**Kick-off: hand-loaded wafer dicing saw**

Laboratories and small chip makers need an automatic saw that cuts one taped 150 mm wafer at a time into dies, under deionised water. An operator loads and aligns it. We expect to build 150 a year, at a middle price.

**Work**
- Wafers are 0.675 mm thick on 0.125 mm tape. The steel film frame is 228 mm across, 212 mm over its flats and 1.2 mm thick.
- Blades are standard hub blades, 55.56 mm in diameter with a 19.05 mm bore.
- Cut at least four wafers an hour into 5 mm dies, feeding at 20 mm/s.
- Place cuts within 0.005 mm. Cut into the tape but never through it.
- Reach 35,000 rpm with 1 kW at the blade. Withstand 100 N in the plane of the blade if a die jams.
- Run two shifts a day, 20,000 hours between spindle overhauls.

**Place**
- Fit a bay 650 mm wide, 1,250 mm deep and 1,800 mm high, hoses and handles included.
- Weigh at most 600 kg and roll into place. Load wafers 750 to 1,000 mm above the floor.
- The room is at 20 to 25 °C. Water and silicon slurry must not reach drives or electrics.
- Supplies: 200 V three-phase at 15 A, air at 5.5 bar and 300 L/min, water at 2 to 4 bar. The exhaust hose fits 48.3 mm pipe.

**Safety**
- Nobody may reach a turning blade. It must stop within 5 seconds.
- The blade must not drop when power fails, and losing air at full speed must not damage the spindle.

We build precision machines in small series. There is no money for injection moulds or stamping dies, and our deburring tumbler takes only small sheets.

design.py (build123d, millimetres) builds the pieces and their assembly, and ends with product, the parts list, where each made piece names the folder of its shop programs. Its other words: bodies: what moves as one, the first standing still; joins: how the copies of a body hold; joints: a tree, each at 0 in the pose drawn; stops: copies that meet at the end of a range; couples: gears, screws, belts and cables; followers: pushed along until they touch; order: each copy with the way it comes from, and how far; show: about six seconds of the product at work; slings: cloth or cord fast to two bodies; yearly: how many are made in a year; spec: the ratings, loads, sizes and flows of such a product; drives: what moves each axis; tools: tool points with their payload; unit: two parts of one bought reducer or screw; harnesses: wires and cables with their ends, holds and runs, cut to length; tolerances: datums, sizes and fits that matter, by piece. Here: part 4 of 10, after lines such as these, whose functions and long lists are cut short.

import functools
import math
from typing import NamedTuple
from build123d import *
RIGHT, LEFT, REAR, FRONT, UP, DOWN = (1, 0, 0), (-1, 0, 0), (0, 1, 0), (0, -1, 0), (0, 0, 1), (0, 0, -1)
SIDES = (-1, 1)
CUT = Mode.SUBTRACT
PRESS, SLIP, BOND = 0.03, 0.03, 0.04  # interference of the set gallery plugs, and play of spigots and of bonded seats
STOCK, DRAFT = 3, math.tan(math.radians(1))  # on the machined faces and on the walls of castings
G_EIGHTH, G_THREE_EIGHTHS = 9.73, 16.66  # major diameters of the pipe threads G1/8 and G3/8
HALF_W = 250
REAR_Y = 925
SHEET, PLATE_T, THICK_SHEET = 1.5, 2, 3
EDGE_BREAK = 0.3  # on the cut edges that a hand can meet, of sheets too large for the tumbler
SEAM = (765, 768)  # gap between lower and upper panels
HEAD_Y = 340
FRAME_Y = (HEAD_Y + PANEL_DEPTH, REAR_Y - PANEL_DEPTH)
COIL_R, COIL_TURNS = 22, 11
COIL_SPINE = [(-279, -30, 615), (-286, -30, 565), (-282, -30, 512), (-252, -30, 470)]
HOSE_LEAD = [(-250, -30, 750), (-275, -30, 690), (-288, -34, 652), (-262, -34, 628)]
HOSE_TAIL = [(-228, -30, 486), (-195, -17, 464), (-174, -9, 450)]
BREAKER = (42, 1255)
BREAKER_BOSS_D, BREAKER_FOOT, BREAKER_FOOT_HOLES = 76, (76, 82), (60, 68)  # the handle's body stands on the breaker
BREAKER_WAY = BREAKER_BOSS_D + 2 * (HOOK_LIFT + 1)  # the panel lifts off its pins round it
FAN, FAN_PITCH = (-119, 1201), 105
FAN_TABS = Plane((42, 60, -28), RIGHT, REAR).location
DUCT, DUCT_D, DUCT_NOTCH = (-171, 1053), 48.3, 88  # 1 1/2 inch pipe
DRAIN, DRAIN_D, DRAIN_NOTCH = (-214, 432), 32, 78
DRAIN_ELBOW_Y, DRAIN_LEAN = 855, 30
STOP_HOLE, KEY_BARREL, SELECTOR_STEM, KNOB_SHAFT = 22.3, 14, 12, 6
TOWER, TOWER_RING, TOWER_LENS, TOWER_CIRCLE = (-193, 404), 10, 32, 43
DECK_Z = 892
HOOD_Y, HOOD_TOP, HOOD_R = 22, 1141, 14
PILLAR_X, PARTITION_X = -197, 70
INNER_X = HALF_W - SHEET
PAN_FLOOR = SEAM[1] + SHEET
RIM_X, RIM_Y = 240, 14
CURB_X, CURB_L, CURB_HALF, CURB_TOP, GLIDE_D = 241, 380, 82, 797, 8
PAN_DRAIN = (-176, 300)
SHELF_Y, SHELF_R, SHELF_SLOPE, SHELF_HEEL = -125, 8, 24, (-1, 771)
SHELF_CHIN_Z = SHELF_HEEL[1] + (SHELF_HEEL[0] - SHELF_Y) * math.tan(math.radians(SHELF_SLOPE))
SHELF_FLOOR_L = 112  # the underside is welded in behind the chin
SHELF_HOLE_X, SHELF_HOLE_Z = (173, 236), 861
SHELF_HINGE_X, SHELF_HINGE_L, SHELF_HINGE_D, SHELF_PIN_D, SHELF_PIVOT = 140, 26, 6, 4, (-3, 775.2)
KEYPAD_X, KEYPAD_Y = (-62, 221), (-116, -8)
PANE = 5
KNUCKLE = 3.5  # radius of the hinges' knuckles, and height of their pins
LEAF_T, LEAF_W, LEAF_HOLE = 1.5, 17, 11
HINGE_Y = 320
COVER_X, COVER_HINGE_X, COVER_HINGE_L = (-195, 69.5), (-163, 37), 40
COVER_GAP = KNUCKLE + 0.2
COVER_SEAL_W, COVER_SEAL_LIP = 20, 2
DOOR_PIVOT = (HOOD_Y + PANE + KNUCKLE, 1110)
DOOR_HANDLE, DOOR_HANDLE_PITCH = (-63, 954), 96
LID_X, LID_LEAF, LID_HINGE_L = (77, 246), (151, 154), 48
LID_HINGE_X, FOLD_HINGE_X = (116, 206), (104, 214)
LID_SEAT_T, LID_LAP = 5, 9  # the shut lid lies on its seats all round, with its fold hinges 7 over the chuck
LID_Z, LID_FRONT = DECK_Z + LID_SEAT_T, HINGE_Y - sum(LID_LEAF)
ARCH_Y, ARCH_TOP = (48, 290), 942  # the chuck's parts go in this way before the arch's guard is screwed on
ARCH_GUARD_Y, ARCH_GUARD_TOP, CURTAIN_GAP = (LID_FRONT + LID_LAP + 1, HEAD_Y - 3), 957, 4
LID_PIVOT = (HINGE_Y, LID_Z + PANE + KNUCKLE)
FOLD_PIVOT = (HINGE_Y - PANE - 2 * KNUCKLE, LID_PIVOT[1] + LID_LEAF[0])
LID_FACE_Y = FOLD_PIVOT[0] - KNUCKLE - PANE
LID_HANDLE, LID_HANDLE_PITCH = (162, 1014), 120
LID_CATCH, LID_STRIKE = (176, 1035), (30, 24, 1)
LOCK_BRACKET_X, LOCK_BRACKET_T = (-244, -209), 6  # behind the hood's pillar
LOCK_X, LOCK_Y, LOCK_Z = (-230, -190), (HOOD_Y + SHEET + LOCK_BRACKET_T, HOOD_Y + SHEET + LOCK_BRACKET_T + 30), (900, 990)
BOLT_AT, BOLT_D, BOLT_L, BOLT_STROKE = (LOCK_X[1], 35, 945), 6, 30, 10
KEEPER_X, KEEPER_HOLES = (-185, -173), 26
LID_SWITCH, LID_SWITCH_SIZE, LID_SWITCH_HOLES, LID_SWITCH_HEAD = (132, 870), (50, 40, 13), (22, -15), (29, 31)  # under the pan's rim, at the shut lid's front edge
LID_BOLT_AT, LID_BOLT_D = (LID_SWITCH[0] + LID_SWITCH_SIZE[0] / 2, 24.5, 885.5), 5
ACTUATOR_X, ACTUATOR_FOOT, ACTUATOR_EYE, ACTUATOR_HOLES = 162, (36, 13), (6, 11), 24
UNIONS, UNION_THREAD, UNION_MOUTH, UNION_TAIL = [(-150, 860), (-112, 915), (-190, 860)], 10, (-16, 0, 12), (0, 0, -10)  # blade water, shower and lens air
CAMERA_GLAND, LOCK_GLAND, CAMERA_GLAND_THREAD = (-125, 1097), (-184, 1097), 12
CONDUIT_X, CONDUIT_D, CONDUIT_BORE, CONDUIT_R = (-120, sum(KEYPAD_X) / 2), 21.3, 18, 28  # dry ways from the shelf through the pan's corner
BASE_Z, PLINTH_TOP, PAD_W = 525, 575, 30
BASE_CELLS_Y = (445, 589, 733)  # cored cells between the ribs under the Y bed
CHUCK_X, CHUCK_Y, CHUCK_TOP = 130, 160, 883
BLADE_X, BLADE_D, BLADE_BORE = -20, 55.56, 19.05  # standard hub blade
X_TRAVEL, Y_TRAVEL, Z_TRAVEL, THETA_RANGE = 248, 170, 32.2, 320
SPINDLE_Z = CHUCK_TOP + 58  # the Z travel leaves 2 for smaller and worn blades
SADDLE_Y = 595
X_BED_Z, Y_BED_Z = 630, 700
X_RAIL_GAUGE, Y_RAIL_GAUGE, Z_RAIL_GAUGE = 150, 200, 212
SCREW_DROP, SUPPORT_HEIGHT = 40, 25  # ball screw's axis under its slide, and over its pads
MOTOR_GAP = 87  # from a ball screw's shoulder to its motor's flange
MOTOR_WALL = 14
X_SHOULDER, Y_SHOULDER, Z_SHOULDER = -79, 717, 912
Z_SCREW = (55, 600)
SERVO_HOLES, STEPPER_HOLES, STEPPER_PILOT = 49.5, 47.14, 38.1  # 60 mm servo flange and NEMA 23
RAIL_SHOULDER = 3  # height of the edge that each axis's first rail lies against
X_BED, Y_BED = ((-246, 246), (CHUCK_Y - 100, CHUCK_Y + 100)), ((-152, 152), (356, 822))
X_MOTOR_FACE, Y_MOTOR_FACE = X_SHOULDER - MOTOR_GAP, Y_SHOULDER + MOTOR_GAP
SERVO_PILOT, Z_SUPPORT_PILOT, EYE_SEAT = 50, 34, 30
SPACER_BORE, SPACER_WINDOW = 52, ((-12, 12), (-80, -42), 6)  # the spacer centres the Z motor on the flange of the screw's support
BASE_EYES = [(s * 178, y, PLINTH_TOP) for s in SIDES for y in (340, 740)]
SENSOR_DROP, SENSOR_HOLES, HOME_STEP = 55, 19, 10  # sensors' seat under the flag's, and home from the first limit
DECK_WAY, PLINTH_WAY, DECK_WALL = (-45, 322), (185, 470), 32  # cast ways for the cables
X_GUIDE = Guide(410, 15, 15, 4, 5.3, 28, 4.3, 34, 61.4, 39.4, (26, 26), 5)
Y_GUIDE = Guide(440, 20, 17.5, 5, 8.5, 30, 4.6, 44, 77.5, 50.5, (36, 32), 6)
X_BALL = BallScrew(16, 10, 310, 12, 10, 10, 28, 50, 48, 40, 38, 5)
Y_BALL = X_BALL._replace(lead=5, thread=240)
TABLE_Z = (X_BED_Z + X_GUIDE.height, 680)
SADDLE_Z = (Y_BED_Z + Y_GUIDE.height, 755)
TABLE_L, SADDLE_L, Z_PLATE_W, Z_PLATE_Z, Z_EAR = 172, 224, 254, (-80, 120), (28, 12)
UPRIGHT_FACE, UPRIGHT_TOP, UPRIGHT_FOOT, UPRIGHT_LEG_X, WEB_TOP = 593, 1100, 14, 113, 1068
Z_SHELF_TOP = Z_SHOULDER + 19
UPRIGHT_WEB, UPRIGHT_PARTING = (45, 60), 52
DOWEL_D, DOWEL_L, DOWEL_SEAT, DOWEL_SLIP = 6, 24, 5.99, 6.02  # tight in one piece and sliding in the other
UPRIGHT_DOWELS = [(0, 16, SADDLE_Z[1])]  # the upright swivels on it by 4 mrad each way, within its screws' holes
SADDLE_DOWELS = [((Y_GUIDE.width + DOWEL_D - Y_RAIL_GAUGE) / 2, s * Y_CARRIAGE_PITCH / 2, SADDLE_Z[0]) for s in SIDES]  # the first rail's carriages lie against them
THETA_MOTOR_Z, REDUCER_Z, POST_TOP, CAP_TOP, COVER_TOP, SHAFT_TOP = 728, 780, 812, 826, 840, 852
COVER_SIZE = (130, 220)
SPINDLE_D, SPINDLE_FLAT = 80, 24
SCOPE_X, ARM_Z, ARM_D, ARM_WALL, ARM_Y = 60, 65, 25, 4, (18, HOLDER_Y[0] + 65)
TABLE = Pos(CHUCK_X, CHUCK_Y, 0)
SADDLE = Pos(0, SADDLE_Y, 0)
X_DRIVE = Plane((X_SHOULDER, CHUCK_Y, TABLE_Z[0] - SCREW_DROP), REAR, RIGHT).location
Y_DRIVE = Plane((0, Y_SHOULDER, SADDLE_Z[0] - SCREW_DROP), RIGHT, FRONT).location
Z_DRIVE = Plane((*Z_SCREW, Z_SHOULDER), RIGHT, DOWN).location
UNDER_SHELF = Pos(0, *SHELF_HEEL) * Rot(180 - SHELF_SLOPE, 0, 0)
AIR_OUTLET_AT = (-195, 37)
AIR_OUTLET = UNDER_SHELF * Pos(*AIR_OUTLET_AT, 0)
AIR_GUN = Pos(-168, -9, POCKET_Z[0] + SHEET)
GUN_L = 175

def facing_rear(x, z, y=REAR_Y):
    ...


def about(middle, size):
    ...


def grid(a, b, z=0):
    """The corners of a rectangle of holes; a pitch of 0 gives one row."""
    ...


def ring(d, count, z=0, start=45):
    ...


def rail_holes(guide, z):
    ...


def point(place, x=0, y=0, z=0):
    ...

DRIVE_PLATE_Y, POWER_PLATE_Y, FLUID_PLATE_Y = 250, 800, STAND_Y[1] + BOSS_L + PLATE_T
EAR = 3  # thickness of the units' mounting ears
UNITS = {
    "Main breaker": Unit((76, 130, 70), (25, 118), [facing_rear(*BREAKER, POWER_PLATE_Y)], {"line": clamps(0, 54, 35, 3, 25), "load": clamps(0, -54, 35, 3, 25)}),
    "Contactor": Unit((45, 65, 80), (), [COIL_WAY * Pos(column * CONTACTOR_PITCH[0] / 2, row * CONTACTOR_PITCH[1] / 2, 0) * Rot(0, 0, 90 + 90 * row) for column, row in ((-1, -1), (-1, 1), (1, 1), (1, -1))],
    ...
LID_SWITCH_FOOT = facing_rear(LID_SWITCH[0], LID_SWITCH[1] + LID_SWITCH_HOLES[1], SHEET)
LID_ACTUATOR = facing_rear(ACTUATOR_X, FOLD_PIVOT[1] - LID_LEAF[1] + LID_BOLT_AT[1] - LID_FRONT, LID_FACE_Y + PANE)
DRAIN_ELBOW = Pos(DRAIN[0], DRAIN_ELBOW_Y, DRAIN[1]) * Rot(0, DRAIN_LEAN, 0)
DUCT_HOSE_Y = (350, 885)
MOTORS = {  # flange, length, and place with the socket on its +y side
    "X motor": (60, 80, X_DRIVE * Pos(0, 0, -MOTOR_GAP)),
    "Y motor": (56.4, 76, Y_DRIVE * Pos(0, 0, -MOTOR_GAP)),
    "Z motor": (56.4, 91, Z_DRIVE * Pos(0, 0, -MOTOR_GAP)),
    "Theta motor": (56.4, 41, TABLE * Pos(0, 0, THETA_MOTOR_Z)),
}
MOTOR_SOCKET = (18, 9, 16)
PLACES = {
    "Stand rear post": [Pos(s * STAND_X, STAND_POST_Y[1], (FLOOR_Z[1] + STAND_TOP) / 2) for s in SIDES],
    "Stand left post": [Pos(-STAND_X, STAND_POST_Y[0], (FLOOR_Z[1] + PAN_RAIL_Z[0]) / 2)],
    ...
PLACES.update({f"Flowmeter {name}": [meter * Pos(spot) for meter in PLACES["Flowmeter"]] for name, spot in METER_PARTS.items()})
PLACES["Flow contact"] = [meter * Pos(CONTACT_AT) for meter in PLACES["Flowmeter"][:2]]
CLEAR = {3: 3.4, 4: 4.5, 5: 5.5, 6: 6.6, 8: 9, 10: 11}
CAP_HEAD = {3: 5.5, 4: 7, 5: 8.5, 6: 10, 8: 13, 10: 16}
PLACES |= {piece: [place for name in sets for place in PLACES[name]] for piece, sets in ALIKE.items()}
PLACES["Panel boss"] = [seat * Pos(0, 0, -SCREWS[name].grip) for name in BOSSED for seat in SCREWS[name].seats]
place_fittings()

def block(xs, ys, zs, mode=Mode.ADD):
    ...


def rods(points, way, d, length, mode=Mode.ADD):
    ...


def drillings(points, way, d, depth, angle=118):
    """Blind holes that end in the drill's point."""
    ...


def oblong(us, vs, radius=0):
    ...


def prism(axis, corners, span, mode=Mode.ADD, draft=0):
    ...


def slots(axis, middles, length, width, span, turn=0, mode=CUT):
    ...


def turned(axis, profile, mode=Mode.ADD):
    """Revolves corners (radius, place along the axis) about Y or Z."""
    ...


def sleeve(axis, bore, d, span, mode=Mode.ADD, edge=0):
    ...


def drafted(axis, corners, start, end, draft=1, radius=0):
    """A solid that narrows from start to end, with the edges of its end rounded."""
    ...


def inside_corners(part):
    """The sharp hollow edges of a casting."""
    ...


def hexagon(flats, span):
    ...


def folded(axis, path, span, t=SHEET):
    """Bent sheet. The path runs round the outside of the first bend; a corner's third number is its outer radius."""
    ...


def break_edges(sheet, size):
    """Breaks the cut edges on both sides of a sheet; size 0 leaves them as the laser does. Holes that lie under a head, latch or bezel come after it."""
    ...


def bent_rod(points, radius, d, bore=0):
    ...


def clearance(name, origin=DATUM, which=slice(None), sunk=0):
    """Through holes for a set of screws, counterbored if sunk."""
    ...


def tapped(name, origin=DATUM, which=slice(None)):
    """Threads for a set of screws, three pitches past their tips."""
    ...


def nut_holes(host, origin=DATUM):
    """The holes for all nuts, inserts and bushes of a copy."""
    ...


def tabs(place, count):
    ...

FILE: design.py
def make_light_knob():
    with BuildPart() as part:
        turned("Z", [(0, -8), (KNOB_SHAFT / 2, -8), (KNOB_SHAFT / 2, 4), (8.5, 4), (7.5, 16, 1), (0, 16)])
        block(about(0, 1), (1, 8), (15.4, 16), CUT)
    return part.part


def make_stop_button_body():
    with BuildPart() as part:
        turned("Z", [(0, -12), (11, -12), (11, 0), (26, 0), (26, 1.5), (14.75, 1.5), (14.75, 11), (8.05, 11), (8.05, -2), (0, -2)])
    return part.part


def make_stop_button_head():
    with BuildPart() as part:
        turned("Z", [(0, 3), (8, 3), (8, 16), (19, 16), (19, 27, 3), (11, 30), (0, 30)])
        sleeve("Z", 16, 19, (29.4, 30), CUT)
    return part.part


def make_stop_button_guard():
    with BuildPart() as part:
        folded("X", [(32, 0), (-32, 0), (-32, 35)], about(0, 66), PLATE_T)
        rods([(0, 0, 0)], UP, STOP_HOLE, PLATE_T, CUT)
    return part.part


def make_tower_foot():
    with BuildPart() as part:
        turned("Z", [(0, 0), (28, 0), (28, 3), (16, 3), (16, 32), (0, 32)])
        rods(ring(TOWER_CIRCLE, 3, 0, 0), UP, CLEAR[3], 3, CUT)
    return part.part


def make_tower_tier(height, edge=0):
    with BuildPart() as part:
        turned("Z", [(0, 0), (15, 0), (15, height, edge), (0, height)])
    return part.part


# ---- Rear devices
def make_fan():
    with BuildPart() as part:
        prism("Z", oblong(about(0, 120), about(0, 120), 6), (-38, 0))
        sleeve("Z", 55, 115, (-38, 0), CUT)
        sleeve("Z", 0, 56, (-3, 0), CUT)
        with Locations((0, 0, -36.5)):
            Box(117, 6, 3)
            Box(6, 117, 3)
        with Locations(*[Rot(0, 0, 72 * k) * Pos(38, 0, -18) * Rot(35, 0, 0) for k in range(5)]):
            Box(32, 36, 1.5)
        rods(grid(FAN_PITCH, FAN_PITCH), DOWN, 4, 6, CUT)
        tabs(FAN_TABS, 3)
    return part.part


def make_fan_guard():
    with BuildPart() as part:
        with Locations((0, 0, 3)):
            for radius in range(9, 58, 7):
                Torus(radius, 0.9)
        with Locations(*[Pos(0, 0, 1.6) * Rot(0, 0, turn) * Rot(0, 90, 0) for turn in (45, 135)]):
            Cylinder(1, FAN_PITCH * math.sqrt(2) - 8)
        rods(grid(FAN_PITCH, FAN_PITCH), UP, 10, 1.5)
        rods(grid(FAN_PITCH, FAN_PITCH), UP, CLEAR[4], 1.5, CUT)
    return part.part


def make_breaker_plate():
    with BuildPart() as part:
        prism("Z", oblong(about(0, 104), about(0, 104), 3), (0, 6))
        prism("Z", oblong(about(0, 96), about(0, 96), 3), (6, 11))
        rods([(0, 0, 0)], UP, BREAKER_WAY, 11, CUT)
        clearance("Breaker plate screw", facing_rear(*BREAKER), sunk=3)
    return part.part


def make_breaker_drive():
    """Screwed to the breaker, it carries the handle with the panel on or off."""
    foot, r = POWER_PLATE_Y + UNITS["Main breaker"].size[2] - REAR_Y, BREAKER_BOSS_D / 2
    with BuildPart() as part:
        prism("Z", oblong(about(0, BREAKER_FOOT[0]), about(0, BREAKER_FOOT[1]), 4), (foot, foot + EAR))
        turned("Z", [(0, foot), (r - 6, foot), (r - 6, -8), (r, -8), (r, 11), (r - 2, 24), (0, 24)])
        turned("Z", [(0, foot), (r - 9, foot), (r - 9, -4), (10.05, -4), (10.05, 24), (0, 24)], CUT)
        block((-4.5, r), (-r, 4.5), (2.5, 9.5), CUT)  # way of the handle's interlock finger
        clearance("Breaker drive screw", facing_rear(*BREAKER))
    return part.part


def make_breaker_handle():
    with BuildPart() as part:
        turned("Z", [(0, 2), (10, 2), (10, 24), (29, 24), (28, 30), (0, 30)])
        prism("Z", oblong((-28, 37), about(0, 20), 8), (30, 50))
        rods([(0, 0, 50)], DOWN, 12, 3, CUT)
        block((0, BREAKER_WAY / 2 - 1.5), about(0, 8), (3, 9))  # switched on, this finger points down in the plate and keeps the panel on its pins
        block(about(0, 8), about(0, 8), (2, 20), CUT)
    return part.part


def make_air_gauge():
    with BuildPart() as part:
        turned("Z", [(0, -16), (G_EIGHTH / 2, -16), (G_EIGHTH / 2, 0), (19.5, 0), (19.5, 26), (17.5, 26), (17.5, 23), (0, 23)])
        prism("Z", [(-11, -11), (4, 2), (2, 4)], (23, 24))
        with Locations(*[Rot(0, 0, turn) * Pos(15, 0, 23) for turn in range(-45, 226, 27)]):
            Box(3, 0.6, 0.8, mode=CUT)
    return part.part


def make_gauge_socket():
    with BuildPart() as part:
        sleeve("Z", 4, 15, (-28, 0))
        sleeve("Z", 0, G_EIGHTH, (-16, 0), CUT)
    return part.part


def make_duct_hose():
    length, r = DUCT_HOSE_Y[1] - DUCT_HOSE_Y[0], DUCT_D / 2
    ribs = [(r + 2 + 3 * (k % 2), 30 + (length - 60) * k / 60) for k in range(61)]
    with BuildPart() as part:
        turned("Z", [(r, 0), (r + 2, 0), *ribs, (r + 2, length), (r, length)])
    return part.part


def make_hose_clip(d):
    with BuildPart() as part:
        sleeve("Z", d, d + 1.6, (0, 9))
        block((d / 2 + 0.3, d / 2 + 8), about(0, 16), (0, 9))
    return part.part


def make_drain_hose():
    with BuildPart() as part:
        bent_rod([(*PAN_DRAIN, SEAM[1] - 8), (*PAN_DRAIN, 660), (PAN_DRAIN[0], DRAIN_ELBOW_Y, 620), point(DRAIN_ELBOW, z=(PAN_DRAIN[0] - DRAIN[0]) / math.sin(math.radians(DRAIN_LEAN))), point(DRAIN_ELBOW, z=26)], 70, DRAIN_D + 6, DRAIN_D)
    return part.part


def make_drain_elbow():
    with BuildPart() as part:
        bent_rod([(0, 0, 50), (0, 0, 0), (0, 120, 0)], 20, DRAIN_D, DRAIN_D - 7)
        turned("Y", [(14, 31), (21, 31), (21, 37), (16.5, 37), (16.5, 66), (14, 66)])
    return part.part


def make_drain_nut():
    with BuildPart() as part:
        turned("Y", [(16.5, 40), (20.5, 40), (20.5, 70, 3), (16.5, 70)])
    return part.part


# ---- Cutting chamber and shelf
def make_pan(edge=EDGE_BREAK):
    with BuildPart() as part:
        folded("X", [(RIM_Y, DECK_Z), (0, DECK_Z), (0, SEAM[1]), (HEAD_Y, SEAM[1])], (-INNER_X, INNER_X))
        block((-INNER_X, PARTITION_X), (RIM_Y, HOOD_Y + 4), (DECK_Z - SHEET, DECK_Z))
        if edge:  # the sill under the splash door
            chamfer(part.edges().filter_by(Axis.X).filter_by_position(Axis.Y, HOOD_Y + 3, HOOD_Y + 5), edge)
        prism("Z", oblong(about(0, CURB_L), about(CHUCK_Y, 2 * CURB_HALF), 3), (SEAM[1], PAN_FLOOR), CUT)  # way of the theta post
        rods([(*PAN_DRAIN, SEAM[1])], UP, DRAIN_D - 2 * SHEET, SHEET, CUT)
        rods([(x, SHEET + CONDUIT_R, SEAM[1]) for x in CONDUIT_X], UP, CONDUIT_BORE, SHEET, CUT)
        rods([(x, 0, PAN_FLOOR + CONDUIT_R) for x in CONDUIT_X], REAR, CONDUIT_BORE, SHEET, CUT)
        rods([point(LID_SWITCH_FOOT)], FRONT, 6, SHEET, CUT)  # the lid switch's lead, under its gasket
        clearance("Shelf screw")
        nut_holes("Pan-1")
    return part.part


def make_curb_side():
    """Two make a closed, seal-welded curb round the pan's opening. What seeps past the bellows' fixed flanges falls outside it"""
    x, y = CURB_L / 2 + SHEET, CURB_HALF + SHEET
    with BuildPart() as part:
        folded("Z", [(-x, -y), (x, -y), (x, CURB_HALF)], (0, CURB_TOP - PAN_FLOOR))
    return part.part


def make_curb_end():
    with BuildPart() as part:
        block(about(0, PLATE_T), about(0, COVER_SIZE[1]), (0, COVER_TOP - PAN_FLOOR))
        nut_holes("Curb end-1", PLACES["Curb end"][0])
    return part.part


def make_glide_rail():
    """The stiffeners in the bellows' folds ride on two of these polished rods, clear of the curb's edges"""
    with BuildPart() as part:
        rods([(1 - CURB_X, 0, 0)], RIGHT, GLIDE_D, 2 * (CURB_X - 1))
    return part.part


def make_bulkhead(edge=EDGE_BREAK):
    skin = (HEAD_Y, HEAD_Y + SHEET)
    with BuildPart() as part:
        block((-INNER_X, INNER_X), skin, (SEAM[1], HOOD_TOP))
        for x, z, d in ((0, 0, SPINDLE_D + 4), (SCOPE_X, ARM_Z, ARM_D + 4)):  # ways of spindle and microscope arm
            slots("Y", [(BLADE_X + x, SPINDLE_Z + z - Z_TRAVEL / 2)], d + Z_TRAVEL, d, skin, 90)
        xs, zs = (98, 188), (925, 1095)  # hand hole to the spindle's clamp
        prism("Y", oblong(xs, zs, 6), skin, CUT)
        if edge:
            chamfer([rim for face in part.faces().filter_by(Axis.Y) for rim in face.edges() if xs[0] - 1 < rim.center().X < xs[1] + 1 and zs[0] - 1 < rim.center().Z < zs[1] + 1], edge)
        rods([(DUCT[0], HEAD_Y, DUCT[1])], REAR, DUCT_D - 2 * SHEET, SHEET, CUT)
        clearance("Bulkhead screw")
        nut_holes("Bulkhead-1")
        rods([(x, HEAD_Y, z) for x, z in UNIONS], REAR, UNION_THREAD + 0.2, SHEET, CUT)
        rods([(x, HEAD_Y, z) for x, z in (CAMERA_GLAND, LOCK_GLAND)], REAR, CAMERA_GLAND_THREAD + 0.2, SHEET, CUT)
    return part.part


def make_chamber_left_side(edge=EDGE_BREAK):
    with BuildPart() as part:
        prism("X", [(0, SEAM[1]), (FRAME_Y[0], SEAM[1]), (FRAME_Y[0], HOOD_TOP), (HOOD_Y, HOOD_TOP, HOOD_R), (HOOD_Y, DECK_Z), (0, DECK_Z)], (-HALF_W, -INNER_X))
        break_edges(part, edge)
    return part.part


def make_chamber_right_side(edge=EDGE_BREAK):
    relief = DECK_Z - 3 * SHEET
    with BuildPart() as part:
        prism("X", [(0, SEAM[1]), (FRAME_Y[0], SEAM[1]), (FRAME_Y[0], HOOD_TOP), (HEAD_Y, HOOD_TOP), (HEAD_Y, relief), (RIM_Y - SHEET, relief), (RIM_Y - SHEET, DECK_Z), (0, DECK_Z)], (INNER_X, HALF_W))
        folded("Y", [(HALF_W, relief), (HALF_W, DECK_Z), (RIM_X, DECK_Z)], (RIM_Y, HEAD_Y - SHEET))
        break_edges(part, edge)
    return part.part


def make_hood_pillar(edge=EDGE_BREAK):
    with BuildPart() as part:
        folded("X", [(HOOD_Y, DECK_Z), (HOOD_Y, HOOD_TOP, HOOD_R), (HEAD_Y, HOOD_TOP)], (-INNER_X, PILLAR_X))
        break_edges(part, edge)
    return part.part


def make_hood_beam():
    with BuildPart() as part:
        block((PILLAR_X, PARTITION_X + SHEET), (HINGE_Y + COVER_GAP, HEAD_Y), (HOOD_TOP - PANE, HOOD_TOP))
        tapped("Cover hinge screw", which=slice(4))
    return part.part


def make_partition(edge=EDGE_BREAK):
    ledge, foot = HOOD_TOP - PANE, DECK_Z - 8
    arch = [(ARCH_Y[0], foot), (ARCH_Y[0], ARCH_TOP, 4), (ARCH_Y[1], ARCH_TOP, 4), (ARCH_Y[1], foot)]
    relief = ledge - 3 * SHEET
    with BuildPart() as part:
        prism("X", [(RIM_Y, DECK_Z), (RIM_Y, foot), *arch, (HEAD_Y, foot), (HEAD_Y, relief), (48, relief), (48, HOOD_TOP), (HOOD_Y, HOOD_TOP, HOOD_R), (HOOD_Y, DECK_Z)], (PARTITION_X, PARTITION_X + SHEET))
        folded("Y", [(PARTITION_X + SHEET, relief), (PARTITION_X + SHEET, ledge), (PARTITION_X - 10, ledge)], (50, HEAD_Y))  # the cover lies on this ledge
        break_edges(part, edge)
        nut_holes("Partition-1")
    return part.part


def make_duct_stub():
    with BuildPart() as part:
        sleeve("Z", DUCT_D - 2 * SHEET, DUCT_D, (0, 35))
    return part.part


def make_drain_stub():
    with BuildPart() as part:
        sleeve("Z", DRAIN_D - 2 * SHEET, DRAIN_D, (-32, 0))
    return part.part


def make_lid_ledge():
    with BuildPart() as part:
        block((LID_X[0] + LID_LAP + 1, RIM_X - 3), (HINGE_Y + 0.5, HEAD_Y), (LID_Z, LID_Z + PANE))
        tapped("Lid hinge screw", which=slice(4))
    return part.part


def make_lid_seat(edge=EDGE_BREAK):
    """Bears the shut lid's front and right edges, with a gap for its actuator"""
    left, right, inner = PARTITION_X + SHEET, HALF_W - 2 * SHEET, RIM_X - 2
    front, back, gap = LID_FRONT - LID_LAP, LID_FRONT + LID_LAP, about(ACTUATOR_X, ACTUATOR_FOOT[0] + 8)
    with BuildPart() as part:
        prism("Z", [(left, front, 2), (right, front, 2), (right, HEAD_Y - SHEET), (inner, HEAD_Y - SHEET), (inner, back, 4), (left, back)], (DECK_Z, LID_Z))
        prism("Z", oblong(gap, (LID_FRONT + 1, back + 5), 3), (DECK_Z, LID_Z), CUT)
        break_edges(part, edge)
    return part.part


def make_service_plate():
    with BuildPart() as part:
        prism("Y", oblong((PARTITION_X + 6, 237), (908, 1112), 2), (HEAD_Y - SHEET, HEAD_Y))
        clearance("Service plate screw")
        clearance("Lid catch screw")
    return part.part


def make_lid_catch():
    with BuildPart() as part:
        prism("Z", oblong(about(0, 12), about(0, 24), 2), (0, HEAD_Y - SHEET - HINGE_Y + KNUCKLE - LID_STRIKE[2]))
        rods(grid(0, 12), UP, 3, 8, CUT)
    return part.part


def make_lid_strike():
    width, height, t = LID_STRIKE
    with BuildPart() as part:
        prism("Z", oblong(about(0, width), about(0, height), 2), (0, t))
    return part.part


def make_splash_curtain():
    with BuildPart() as part:
        block((PARTITION_X + SHEET, PARTITION_X + 2 * SHEET), ARCH_GUARD_Y, (CHUCK_TOP + CURTAIN_GAP, ARCH_GUARD_TOP))
        clearance("Curtain screw")
    return part.part


def make_arch_guard(edge=EDGE_BREAK):
    """Shuts the partition's arch down to the lid, whose left edge lies on its flange, and clamps the curtain."""
    face, sole = PARTITION_X + 2 * SHEET, LID_Z - SHEET
    with BuildPart() as part:
        folded("Y", [(face, ARCH_GUARD_TOP), (face, sole), (LID_X[0] + LID_LAP, sole)], ARCH_GUARD_Y)
        prism("Z", oblong((FOLD_HINGE_X[0] - LID_HINGE_L / 2 - 1, FOLD_HINGE_X[0]), about(HINGE_Y - LID_LEAF[0], 42), 2), (sole, LID_Z), CUT)  # round the fold's hinge
        break_edges(part, edge)
        clearance("Curtain screw")
    return part.part


def make_shelf():
    with BuildPart() as part:
        folded("X", [(0, DECK_Z - 20), (0, DECK_Z), (SHELF_Y, DECK_Z, SHELF_R), (SHELF_Y, SHELF_CHIN_Z, SHELF_R), point(UNDER_SHELF, y=SHELF_FLOOR_L)[1:]], (-INNER_X, INNER_X))
        slots("Z", [(sum(KEYPAD_X) / 2, -25)], 40, 6, (DECK_Z - SHEET, DECK_Z))  # the keypad's tail
        clearance("Shelf nose screw")
        nut_holes("Shelf-1")
    return part.part


def make_shelf_floor():
    with BuildPart() as part:
        block((-INNER_X, INNER_X), (3.6, SHELF_FLOOR_L), (-SHEET, 0))  # begins under the hinges' axis, so that it swings clear of the pan
        for side in SIDES:
            block(about(side * SHELF_HINGE_X, SHELF_HINGE_L + 1), (0, 6.1), (-SHEET, 0), CUT)
        rods([(*AIR_OUTLET_AT, 0)], DOWN, 10.2, SHEET, CUT)
    return part.part


def make_shelf_end():
    with BuildPart() as part:
        prism("X", [(0, DECK_Z), (SHELF_Y, DECK_Z, SHELF_R), (SHELF_Y, SHELF_CHIN_Z, SHELF_R), (0, SHELF_CHIN_Z + SHELF_Y * math.tan(math.radians(SHELF_SLOPE)), SHELF_HINGE_D / 2)], about(0, SHEET))
    return part.part


def make_shelf_nut_bar():
    with BuildPart() as part:
        block((-40, INNER_X - sum(SHELF_HOLE_X) / 2), about(0, 20), (-THICK_SHEET, 0))
        tapped("Shelf nose screw", PLACES["Shelf nut bar"][0], slice(2))
    return part.part


def make_shelf_hinge():
    with BuildPart() as part:
        rods([(0, 0, 0)], LEFT, SHELF_HINGE_D, SHELF_HINGE_L / 2)
        rods([(0, 0, 0)], RIGHT, SHELF_PIN_D, SHELF_HINGE_L / 2 - 3)
    return part.part


def make_shelf_hinge_socket():
    with BuildPart() as part:
        rods([(0, 0, 0)], RIGHT, SHELF_HINGE_D, SHELF_HINGE_L / 2)
        block((0, SHELF_HINGE_L / 2), (0, 10), about(0, 3))  # its welding lip lies on the shelf's floor
        rods([(0, 0, 0)], RIGHT, SHELF_PIN_D + 2 * SLIP, SHELF_HINGE_L / 2 - 2, CUT)
    return part.part


def make_keypad():
    with BuildPart() as part:
        prism("Z", oblong(KEYPAD_X, KEYPAD_Y, 3), (0, 1))
        with Locations(*[(-46 + 17 * i, -33 - 17 * j, 1.4) for i in range(4) for j in range(3)]):  # axis keys
            Box(14, 13, 0.8)
    return part.part


def make_keypad_keys():
    keys = [*((x + 16.5 * i, -33 - 17 * j) for x, count in ((80, 5), (168, 3)) for i in range(count) for j in range(4)), *((25 + 16.5 * i, -33) for i in range(3)), (41.5, -67)]
    with BuildPart() as part:
        with Locations(*[(x, y, 0.5) for x, y in keys]):
            Box(14, 13, 1)
        block((-20, 13), about(-84, 13), (0, 1))
        for xs, y in (((25, 201), -33), ((80, 201), -50), ((41.5, 201), -67), ((0, 201), -84)):  # webs of the key mat
            block(xs, about(y, 0.6), (0, 0.2))
        block(about(80, 0.6), (-84, -33), (0, 0.2))
    return part.part


def make_hose_hanger():
    with BuildPart() as part:
        prism("X", [(-8, 0), (8, 0), (8, 9), (-5, 9), (-5, 7.5), (6.5, 7.5), (6.5, 1.5), (-8, 1.5)], about(0, 22))
    return part.part


def make_bulkhead_elbow(tube):
    with BuildPart() as part:
        turned("Z", [(0, UNION_TAIL[2]), (UNION_THREAD / 2, UNION_TAIL[2]), (UNION_THREAD / 2, 0), (7.5, 0), (7.5, 5), (6, 5), (6, 18, 2), (0, 18)])
        rods([UNION_MOUTH], RIGHT, 10, -UNION_MOUTH[0])
        for mouth, way, depth in ((UNION_MOUTH, RIGHT, 17), (UNION_TAIL, UP, 25)):
            rods([mouth], way, tube, 9, CUT)
            rods([mouth], way, tube - 2 + (way == UP), depth, CUT)
    return part.part


def make_conduit_bend():
    with BuildPart() as part:
        with BuildSketch():
            with Locations((0, CONDUIT_R)):
                Circle(CONDUIT_D / 2)
                Circle(CONDUIT_BORE / 2, mode=CUT)
        revolve(axis=Axis.X, revolution_arc=90)
    return part.part


def make_lock_bracket():
    with BuildPart() as part:
        prism("Y", oblong(LOCK_BRACKET_X, LOCK_Z, 3), (HOOD_Y + SHEET, LOCK_Y[0]))
        tapped("Guard lock screw")
    return part.part


def make_guard_lock():
    """A spring shoots its bolt into the coded keeper and a solenoid draws it back. Its contact is closed only with the bolt home"""
    with BuildPart() as part:
        prism("Y", oblong(LOCK_X, LOCK_Z, 3), LOCK_Y)
        rods([BOLT_AT], LEFT, BOLT_D + 2 * SLIP, BOLT_L, CUT)
        clearance("Guard lock screw")
    return part.part


def make_lock_keeper():
    """Pinned at this point, neither the door nor the cover can move"""
    (_, y, z), back = BOLT_AT, HOOD_Y + PANE
    with BuildPart() as part:
        prism("Y", oblong(KEEPER_X, about(z, KEEPER_HOLES + 10), 3), (back, back + PLATE_T))
        prism("X", [(back, z - BOLT_D), (y + BOLT_D, z - BOLT_D, 5), (y + BOLT_D, z + BOLT_D, 5), (back, z + BOLT_D)], KEEPER_X)
        rods([BOLT_AT], RIGHT, BOLT_D + 1, KEEPER_X[1] - BOLT_AT[0], CUT)
        clearance("Keeper screw")
    return part.part

def make_lid_switch():
    """Locks the shut lid as the guard lock does the door. Its contact is closed only with the bolt home in the actuator's eye"""
    width, height, depth = LID_SWITCH_SIZE
    low, top = about(-LID_SWITCH_HOLES[1], height)
    with BuildPart() as part:
        prism("Z", oblong(about(0, width), (low, top), 2), (0, depth))
        prism("Z", oblong(about(0, width), (top - LID_SWITCH_HEAD[0], top), 2), (depth, LID_SWITCH_HEAD[1]))
        prism("X", [(top - SHEET, 0), (top, 0), (top, SHEET)], about(0, width), CUT)
        rods([point(LID_SWITCH_FOOT.inverse(), *LID_BOLT_AT)], RIGHT, LID_BOLT_D + 2 * SLIP, BOLT_L, CUT)
        clearance("Lid switch screw", LID_SWITCH_FOOT)
    return part.part


def make_lid_actuator():
    """Its eye lies before the bolt only when both leaves are down"""
    (thick, width), drop = ACTUATOR_EYE, LID_Z - LID_BOLT_AT[2]
    with BuildPart() as part:
        prism("Z", oblong(about(0, ACTUATOR_FOOT[0]), about(0, ACTUATOR_FOOT[1]), 2), (0, PLATE_T))
        prism("X", [(-width / 2, 0), (width / 2, 0), (width / 2, drop + width / 2, 5), (-width / 2, drop + width / 2, 5)], about(0, thick))
        rods([(-thick / 2, 0, drop)], RIGHT, LID_BOLT_D + 2, thick, CUT)
        clearance("Actuator screw", LID_ACTUATOR)
    return part.part


def make_small_gland():
    with BuildPart() as part:
        turned("Z", [(0, -8), (CAMERA_GLAND_THREAD / 2, -8), (CAMERA_GLAND_THREAD / 2, 5.5), (7.4, 5.5), (7.4, 22, 3), (0, 22)])
        for span in ((0, 3.5), (7, 16)):
            hexagon(15, span)
        sleeve("Z", 0, 5.5, (-8, 22), CUT)
    return part.part


def make_coiled_hose():
    outlet, gun = Vector(point(AIR_OUTLET, -7, 0, 12)), Vector(point(AIR_GUN, z=GUN_L - 8))
    spine = Edge.make_spline([Vector(p) for p in COIL_SPINE])
    steps = 8 * COIL_TURNS
    coil = [spine @ (k / steps) + (Vector(REAR) * math.sin(k * math.pi / 4) + (spine % (k / steps)).cross(Vector(REAR)) * math.cos(k * math.pi / 4)) * COIL_R for k in range(1, steps)]
    start, end = outlet + Vector(LEFT) * 12, gun + Vector(UP) * 12
    run = Edge.make_spline([Vector(p) for p in (start, *HOSE_LEAD, *coil, *HOSE_TAIL, end)], [Vector(LEFT), Vector(DOWN)], scale=False)
    path = Wire([Edge.make_line(outlet, start), *(run.trim(k / 30, (k + 1) / 30) for k in range(30)), Edge.make_line(end, gun)])
    with BuildPart() as part:
        with BuildSketch(Plane(outlet, z_dir=LEFT)):
            Circle(3)
        sweep(path=path)
    return part.part


def make_air_gun():
    with BuildPart() as part:
        prism("Y", [(-9, GUN_L), (-9, 60, 8), (-4, 50), (-4, 0), (4, 0), (4, 50), (24, 70, 3), (24, 140, 3), (9, 150), (9, GUN_L)], about(0, 14))
        rods([(0, 0, GUN_L)], DOWN, 6, 8, CUT)
    return part.part


# ---- Splash cover and loading lid
def make_hinge_leaf(length, side, pinned=False):
    """side 1: the leaf with the two outer knuckles; -1: the leaf with the middle one."""
    spans = [(-length / 2, -length / 4), (length / 4, length / 2)] if side > 0 else [about(0, length / 2 - 0.2)]
    leaf = (-KNUCKLE, LEAF_T - KNUCKLE)
    with BuildPart() as part:
        block(about(0, length), (side * (KNUCKLE + 0.5), side * LEAF_W), leaf)
        for start, end in spans:
            block((start, end), (0, side * LEAF_W), leaf)
            rods([(start, 0, 0)], RIGHT, 2 * KNUCKLE, end - start)
        rods([(-length / 2, 0, 0)], RIGHT, 3 if side > 0 else 3.06, length, Mode.ADD if pinned else CUT)
        rods([(s * (length / 2 - 10), side * LEAF_HOLE, -KNUCKLE) for s in SIDES], UP, CLEAR[3], LEAF_T, CUT)
    return part.part


def make_splash_cover():
    with BuildPart() as part:
        folded("X", [(HOOD_Y, DOOR_PIVOT[1] + 0.25), (HOOD_Y, HOOD_TOP, HOOD_R), (HINGE_Y - COVER_GAP, HOOD_TOP)], COVER_X, PANE)
        nut_holes("Splash cover-1")
    return part.part


def make_splash_door():
    with BuildPart() as part:
        block(COVER_X, (HOOD_Y, HOOD_Y + PANE), (DECK_Z + 1, DOOR_PIVOT[1] - 0.25))
        nut_holes("Splash door-1")
        clearance("Door handle screw")
    return part.part


def make_cover_seal():
    """Stuck behind the pillar's edge; door and cover shut against its lip."""
    left, right = about(PILLAR_X, COVER_SEAL_W)
    with BuildPart() as part:
        for depth, edge in ((SHEET, PILLAR_X + 1), (PANE, right)):
            path = [(HOOD_Y + depth, DECK_Z), (HOOD_Y + depth, HOOD_TOP - depth, HOOD_R - depth), (HINGE_Y - COVER_GAP, HOOD_TOP - depth)]
            folded("X", path, (left, edge), PANE + COVER_SEAL_LIP - depth)
    return part.part


def make_door_handle():
    outer, inner = DOOR_HANDLE_PITCH / 2 + 6, DOOR_HANDLE_PITCH / 2 - 6
    with BuildPart() as part:
        prism("Y", [(-outer, 0), (-outer, 36, 18), (outer, 36, 18), (outer, 0), (inner, 0), (inner, 26, 9), (-inner, 26, 9), (-inner, 0)], about(0, 18))
        fillet([edge for face in part.faces().filter_by(Axis.Y) for edge in face.edges() if edge.center().Z > 1], 3.5)
        rods(grid(DOOR_HANDLE_PITCH, 0), UP, 4, 10, CUT)
    return part.part


def make_lid_rear_leaf():
    with BuildPart() as part:
        block(LID_X, (HINGE_Y - KNUCKLE - PANE, HINGE_Y - KNUCKLE), (LID_PIVOT[1] + 0.5, FOLD_PIVOT[1] - 0.5))
        prism("Y", oblong(about(ACTUATOR_X, ACTUATOR_EYE[0] + 4), about(LID_PIVOT[1], 30), 3), (LID_FACE_Y, HINGE_Y), CUT)  # the actuator's eye folds into this notch
        nut_holes("Lid rear leaf-1")
    return part.part


def make_lid_front_leaf():
    with BuildPart() as part:
        block(LID_X, (LID_FACE_Y, LID_FACE_Y + PANE), (FOLD_PIVOT[1] - LID_LEAF[1], FOLD_PIVOT[1] - 0.5))
        clearance("Nut plate screw")
        clearance("Lid handle screw")
        nut_holes("Lid front leaf-1")
    return part.part


def make_lid_nut_plate():
    with BuildPart() as part:
        block(about(0, LID_HINGE_L), about(0, 14), (0, THICK_SHEET))
        tapped("Nut plate screw", PLACES["Lid nut plate"][0], slice(2))
    return part.part


def make_lid_hinge_pin():
    with BuildPart() as part:
        rods([(-LID_HINGE_L / 2, 0, 0)], RIGHT, 3, LID_HINGE_L)
    return part.part


def make_lid_handle():
    x = LID_HANDLE_PITCH / 2
    with BuildPart() as part:
        bent_rod([(-x, 0, 0), (-x, 0, 32), (x, 0, 32), (x, 0, 0)], 10, 8)
        rods(grid(LID_HANDLE_PITCH, 0), UP, 4, 10, CUT)
    return part.part


# ---- Base and axes
def base_casting():
    """Two beds in a T on a plinth, each with a screw channel, two pads for the screw's supports and a motor wall"""
    x_axis, y_axis, bottom = X_DRIVE.position.Z, Y_DRIVE.position.Z, BASE_Z - STOCK
    x_top, y_top, deck = X_BED_Z + RAIL_SHOULDER + STOCK, Y_BED_Z + RAIL_SHOULDER + STOCK, TABLE_Z[1] - SENSOR_DROP
    x_pad, y_pad = x_axis - SUPPORT_HEIGHT + STOCK, y_axis - SUPPORT_HEIGHT + STOCK
    x_free, y_free = X_SHOULDER + X_BALL.thread + 4, Y_SHOULDER - Y_BALL.thread - 4
    x_channel = [((-HALF_W - 20, X_MOTOR_FACE - STOCK - 1), x_axis - 40), ((X_MOTOR_FACE + MOTOR_WALL, HALF_W + 20), x_pad)]
    y_channel = [((Y_MOTOR_FACE + STOCK, 860), y_axis - 40), ((335, Y_MOTOR_FACE - MOTOR_WALL), y_pad)]
    with BuildPart() as part:
        for xs, ys, top in ((*X_BED, x_top), (about(0, 404), (230, 828), PLINTH_TOP + STOCK), (about(0, 320), (220, 400), deck - 6), (*Y_BED, y_top)):
            add(drafted("Z", oblong(xs, ys, 12), bottom, top))
        add(drafted("Z", oblong(about(0, 280), (269, 330), 6), deck - 6, deck + STOCK, 2))  # pad of the X sensors
        fillet(inside_corners(part.part), 4)
        add(drafted("Z", oblong((X_MOTOR_FACE - STOCK - 1, X_MOTOR_FACE + MOTOR_WALL), about(CHUCK_Y, 84), 3), x_top, x_axis + 34, 2, 2))
        add(drafted("Z", oblong(about(0, 76), (Y_MOTOR_FACE - MOTOR_WALL, Y_MOTOR_FACE + STOCK), 3), y_top, y_axis + 32, 2, 2))
        add([drafted("Z", oblong(xs, about(CHUCK_Y, 96), 8), x_top, floor, 2, 5) for xs, floor in x_channel], mode=CUT)
        add([drafted("Z", oblong(about(0, 96), ys, 9), y_top, floor, 2, 5) for ys, floor in y_channel], mode=CUT)
        add(drafted("Z", oblong((X_SHOULDER + 4, x_free - 14), about(CHUCK_Y, 76), 8), x_pad, x_axis - 40, 2, 5), mode=CUT)
        add(drafted("Z", oblong(about(0, 76), (y_free + 14, Y_SHOULDER - 4), 8), y_pad, y_axis - 40, 2, 5), mode=CUT)
        add(drafted("Z", oblong(about(DECK_WAY[0], 64), about(DECK_WAY[1], 48), 20), deck + STOCK, deck - DECK_WALL, 2), mode=CUT)
        add(drafted("Z", oblong((PLINTH_WAY[0] - 20, HALF_W), about(PLINTH_WAY[1], 70), 16), PLINTH_TOP + STOCK, bottom, 2), mode=CUT)
    return part.part


def base_pockets():
    """Cored from below, between the ribs"""
    pockets = [(about(x, 90), about(CHUCK_Y, 146), X_DRIVE.position.Z - 62) for x in (-168, -56, 56, 168)] + [(about(0, 260), (262, 356), TABLE_Z[1] - SENSOR_DROP - DECK_WALL)]
    for y in BASE_CELLS_Y:
        pockets += [(about(0, 60), about(y, 118), Y_DRIVE.position.Z - 62), *((about(side * 93, 74), about(y, 118), Y_BED_Z - 40) for side in SIDES)]
    return [drafted("Z", oblong(xs, ys, 13), BASE_Z - STOCK, roof, 2, 6) for xs, ys, roof in pockets]


def base_seats():
    """The machined faces: the way that each looks, and the room that its cut clears."""
    x_axis, y_axis, top = X_DRIVE.position.Z, Y_DRIVE.position.Z, SADDLE_Z[0]
    x_edge, y_edge = CHUCK_Y - (X_RAIL_GAUGE + X_GUIDE.rail_w) / 2, (Y_RAIL_GAUGE - Y_GUIDE.rail_w) / 2
    wide, x_bed, y_bed = (-HALF_W, HALF_W), (50, 264), (350, 840)
    return [
        ("-Z", wide, (50, 840), (BASE_Z - 10, BASE_Z)),
        ("+Z", wide, (50, x_edge), (X_BED_Z + RAIL_SHOULDER, top)),
        *(("+Z", wide, ys, (X_BED_Z, top)) for ys in ((x_edge, CHUCK_Y - 46), (CHUCK_Y + 46, x_bed[1]))),
        ("+Z", wide, (x_bed[1], 336), (TABLE_Z[1] - SENSOR_DROP, top)),
        ("+Z", (46, y_edge), y_bed, (Y_BED_Z + RAIL_SHOULDER, top)),
        *(("+Z", xs, y_bed, (Y_BED_Z, top)) for xs in ((-HALF_W, -46), (y_edge, HALF_W))),
        *(("+Z", about(x, 44), about(CHUCK_Y, 66), (x_axis - SUPPORT_HEIGHT, top)) for x in (X_SHOULDER - 14, X_SHOULDER + X_BALL.thread + 4)),
        *(("+Z", about(0, 66), about(y, 44), (y_axis - SUPPORT_HEIGHT, top)) for y in (Y_SHOULDER + 14, Y_SHOULDER - Y_BALL.thread - 4)),
        ("-X", (-HALF_W, X_MOTOR_FACE), about(CHUCK_Y, 66), (x_axis - 33, top)),
        ("+Y", about(0, 66), (Y_MOTOR_FACE, y_bed[1]), (y_axis - 33, top)),
    ]


def make_base():
    with BuildPart() as part:
        add(base_casting())
        add(base_pockets(), mode=CUT)
        for _, *room in base_seats():
            block(*room, CUT)
        rods([point(X_DRIVE, z=-MOTOR_GAP)], RIGHT, SERVO_PILOT, MOTOR_WALL + 8, CUT)
        rods([point(Y_DRIVE, z=-MOTOR_GAP)], FRONT, STEPPER_PILOT, MOTOR_WALL + 8, CUT)
        rods(BASE_EYES, UP, EYE_SEAT, 2 * STOCK, CUT)  # seats of M12 eye bolts
        rods(BASE_EYES, DOWN, 12, 28, CUT)
        clearance("Base screw", sunk=2 * STOCK)
        for name in ("X rail screw", "Y rail screw", "Fixed support screw", "Free support screw", "X motor screw", "Y motor screw", "Scale screw"):
            tapped(name)
        for name, count in (("Buffer screw", 4), ("Sensor screw", 12), ("Tie saddle screw", 4)):
            tapped(name, which=slice(count))
    return part.part


def make_rail_bar(guide, length, play=0):
    w, waist, h = guide.rail_w / 2 + play, 0.365 * guide.rail_w + play, guide.rail_h
    half = [(w, -play), (w, 0.45 * h), (waist, 0.58 * h), (waist, 0.68 * h), (w, 0.8 * h), (w, h + play)]
    with BuildPart() as part:
        prism("X", half + [(-y, z) for y, z in half[::-1]], about(0, length))
    return part.part


def make_rail(guide):
    with BuildPart() as part:
        add(make_rail_bar(guide, guide.length))
        with Locations(*rail_holes(guide, guide.rail_h)):
            CounterBoreHole(CLEAR[guide.screw] / 2, CAP_HEAD[guide.screw] / 2 + 0.25, guide.sink)
    return part.part


def grease_nipple():
    """As supplied on carriages and ball nuts"""
    with BuildPart(mode=Mode.PRIVATE) as part:
        turned("Z", [(0, 0), (1.8, 0), (1.8, 3), (2.5, 4), (1.2, 5.5), (0, 5.5)])
        hexagon(6, (0, 2))
    return part.part


def make_carriage(guide):
    with BuildPart() as part:
        block(about(0, guide.block), about(0, guide.width), (guide.gap, guide.height))
        block(about(0, guide.over_caps), about(0, guide.width - 1), (guide.gap, guide.height - 1))  # end caps with wipers
        add(make_rail_bar(guide, guide.over_caps, 0.05), mode=CUT)
        rods(grid(*guide.holes, guide.height), DOWN, guide.screw, guide.deep, CUT)
        add(Plane((guide.over_caps / 2, 0, guide.height - 5), z_dir=RIGHT) * grease_nipple())
    return part.part


def make_ball_screw(ball):
    seat = ball.free_end / 2 + 0.005
    tail = [(seat, ball.thread), (seat, ball.thread + 11), (0, ball.thread + 11)] if ball.free_end else [(0, ball.thread)]
    with BuildPart() as part:
        turned("Z", [(0, -55), (ball.drive_end / 2, -55), (ball.drive_end / 2, -40), (ball.journal / 2, -40), (ball.journal / 2, 0), (ball.d / 2, 0), (ball.d / 2, ball.thread), *tail])
        if ball.free_end:
            sleeve("Z", 9.6, ball.d, (ball.thread + 8, ball.thread + 9.1), CUT)  # groove for a DIN 471 circlip
    return part.part


def make_ball_nut(ball):
    with BuildPart() as part:
        sleeve("Z", 0, ball.flange_d, (-10, 0))
        block(about(0, ball.flange_d), about(0, ball.flats), (-10, 0), Mode.INTERSECT)
        sleeve("Z", 0, ball.nut_d, (0, ball.nut_l - 10))
        rods([(0, 0, -10)], UP, ball.d, ball.nut_l, CUT)
        rods(ring(ball.circle, 4), DOWN, CLEAR[ball.screw], 10, CUT)
        add(Plane((0.5 - ball.flange_d / 2, 0, -5), z_dir=LEFT) * grease_nipple())
    return part.part


def make_collar(bore, d, span):
    with BuildPart() as part:
        sleeve("Z", bore, d, span)
    return part.part


def make_pin(d, length, edge):
    with BuildPart() as part:
        turned("Z", [(0, 0), (d / 2, 0, -edge), (d / 2, length, -edge), (0, length)])
    return part.part


def make_coupling(motor_bore, screw_bore):
    waves = [(16 - 3 * (k % 2), -68 + 1.75 * k) for k in range(9)]
    with BuildPart() as part:
        turned("Z", [(motor_bore / 2, -81), (16, -81), *waves, (16, -41), (screw_bore / 2, -41), (screw_bore / 2, -54), (10, -54), (10, -68), (motor_bore / 2, -68)])
    return part.part


def make_motor(name, holes, hole_d, flange, pilot, pilot_h, shaft_d):
    square, length, _ = MOTORS[name]
    with BuildPart() as part:
        prism("Z", oblong(about(0, square), about(0, square), 3), (-length, 0))
        with Locations(*grid(holes + 2, holes + 2, -flange)):  # room for the screws
            Box(12, 12, length, align=(Align.CENTER, Align.CENTER, Align.MAX), mode=CUT)
        rods(grid(holes, holes), DOWN, hole_d, flange, CUT)
        sleeve("Z", 0, pilot - 0.02, (0, pilot_h))
        block(about(0, MOTOR_SOCKET[0]), (square / 2, square / 2 + MOTOR_SOCKET[1]), (4 - length, 4 + MOTOR_SOCKET[2] - length))
        rods([(0, 0, pilot_h)], DOWN, shaft_d + 0.1, pilot_h + 30, CUT)
    return part.part


def make_support_block(span):
    with BuildPart() as part:
        block(about(0, 60), (-SUPPORT_HEIGHT, 10), span)
        block(about(0, 35), (0, 18), span)
    return part.part


def make_fixed_support():
    with BuildPart() as part:
        add(make_support_block((-27, -2)))
        block(about(0, 33), about(0, 33), (-32, -27))  # bearing cover
        sleeve("Z", 0, 19.9, (-32, -2), CUT)
        clearance("Fixed support screw", X_DRIVE, slice(4))
    return part.part


def make_free_support():
    with BuildPart() as part:
        add(make_support_block(about(0, 20)))
        sleeve("Z", 0, 26.06, about(0, 20), CUT)
        clearance("Free support screw", PLACES["Free support"][0], slice(2))
    return part.part


def make_free_support_inner():
    with BuildPart() as part:
        turned("Z", [(X_BALL.free_end / 2, -4), (12.6, -4), (13, -3.6), (13, 3.6), (12.6, 4), (X_BALL.free_end / 2, 4)])
        with Locations(*[(0, 0, 4 * side) for side in SIDES]):  # shields
            Torus(9, 1.28, mode=CUT)
    return part.part


def make_z_support():
    with BuildPart() as part:
        sleeve("Z", 17.1, SPACER_BORE - SLIP, (-29, -19))
        block(about(0, 42), about(0, 42), (-29, -19), Mode.INTERSECT)
        sleeve("Z", 17.1, Z_SUPPORT_PILOT - 0.02, (-19, -2))
        clearance("Z support screw", Z_DRIVE)
    return part.part


def make_circlip():
    with BuildPart() as part:
        rods([(0, 0.4, 0)], UP, 12.4, 1)
        block(about(0, 8.4), (-7.95, -3), (0, 1))
        block(about(0, 2.4), (-8, 0), (0, 1), CUT)
        rods([(0, 0, 0)], UP, 9.6, 1, CUT)
        rods([(s * 2.7, -6.3, 0) for s in SIDES], UP, 1.5, 1, CUT)
    return part.part


def make_nut_bracket():
    with BuildPart() as part:
        prism("Z", [(-26, SCREW_DROP), (-26, -20, 8), (26, -20, 8), (26, SCREW_DROP)], (0, 30))
        rods([(0, 0, 0)], UP, X_BALL.nut_d + SLIP, 30, CUT)
        tapped("Ball nut screw", PLACES["Nut bracket"][0], slice(4))
        tapped("Nut bracket screw", PLACES["Nut bracket"][0], slice(4))
    return part.part


def x_table_casting():
    with BuildPart() as part:
        add(drafted("Z", oblong(about(0, TABLE_L), about(0, 196), 8), TABLE_Z[1] + STOCK, TABLE_Z[0] - STOCK))
        add(drafted("Z", oblong((-62, 32), about(0, 60), 12), TABLE_Z[0] - STOCK, TABLE_Z[0] + 8, 2, 5), mode=CUT)
    return part.part


def make_x_table():
    with BuildPart() as part:
        add(x_table_casting())
        block(about(0, 300), about(0, 300), TABLE_Z, Mode.INTERSECT)
        clearance("X carriage screw", TABLE, sunk=12)
        clearance("Nut bracket screw", TABLE, slice(4), sunk=12)
        tapped("Theta post screw", TABLE)
        tapped("Cable arm screw", TABLE)
        tapped("Flag screw", TABLE, slice(2))
    return part.part


def y_saddle_casting():
    with BuildPart() as part:
        add(drafted("Z", oblong(about(0, 264), about(0, SADDLE_L), 8), SADDLE_Z[1] + STOCK, SADDLE_Z[0] - STOCK))
        for side in SIDES:
            add(drafted("Z", oblong(about(0, 96), about(side * 60, 60), 12), SADDLE_Z[0] - STOCK, SADDLE_Z[0] + 10, 2, 5), mode=CUT)
    return part.part


def make_y_saddle():
    with BuildPart() as part:
        add(y_saddle_casting())
        block(about(0, 300), about(0, 300), SADDLE_Z, Mode.INTERSECT)
        clearance("Y carriage screw", SADDLE, sunk=12)
        clearance("Nut bracket screw", SADDLE, slice(4, 8), sunk=12)
        clearance("Reader bracket screw", SADDLE, sunk=15)
        drillings(UPRIGHT_DOWELS, DOWN, DOWEL_SEAT, DOWEL_L / 2 + 1.5, 140)
        rods(SADDLE_DOWELS, UP, DOWEL_SEAT, SADDLE_Z[1] - SADDLE_Z[0], CUT)
        tapped("Upright screw", SADDLE)
        tapped("Squaring block screw", SADDLE)
        tapped("Flag screw", SADDLE, slice(2, 4))
    return part.part


def upright_casting():
    """Two legs for the Z rails, tied by a foot and a web, with a shelf for the Z screw and a lug for its sensors"""
    face, sole, foot = UPRIGHT_FACE - SADDLE_Y - STOCK, SADDLE_Z[1] - STOCK - 1, SADDLE_Z[1] + UPRIGHT_FOOT + STOCK
    legs = [(130, UPRIGHT_TOP, 5), (96, UPRIGHT_TOP, 5), (96, foot, 8), (-96, foot, 8), (-96, UPRIGHT_TOP, 5), (-130, UPRIGHT_TOP, 5), (-130, sole), (130, sole)]
    lug = [(130, 926, 5), (160, 926, 5), (160, 992, 5), (130, 992, 5)]
    low, high = Z_SHOULDER - 0.5, Z_SHELF_TOP + STOCK + 0.5
    shelf = [(96, high, 6), (22, high, 6), (22, low, 6), (96, low, 6)]
    with BuildPart() as part:
        add(drafted("Y", legs[:2] + shelf + legs[2:] + lug, UPRIGHT_PARTING, face))
        add(drafted("Y", legs, UPRIGHT_PARTING, 125))
        prism("X", [(125, foot + 10), (126, foot + 10), (126, UPRIGHT_TOP), (68, UPRIGHT_TOP)], about(0, 270), CUT)
        for end in UPRIGHT_WEB:
            add(drafted("Y", oblong(about(0, 220), (foot - 8, WEB_TOP)), UPRIGHT_PARTING, end, 2))
            add(drafted("Y", oblong(about(BLADE_X - 9, 84), (860, 1010), 25), UPRIGHT_PARTING, end, -2), mode=CUT)  # way of the spindle's hoses
        fillet([edge for edge in inside_corners(part.part) if round(edge.center().Y, 2) in UPRIGHT_WEB], 4)
        add(drafted("Y", oblong((23, 87), (low + 1, high - 1), 5), face, Z_SCREW[1] - SADDLE_Y - 31))
    return part.part
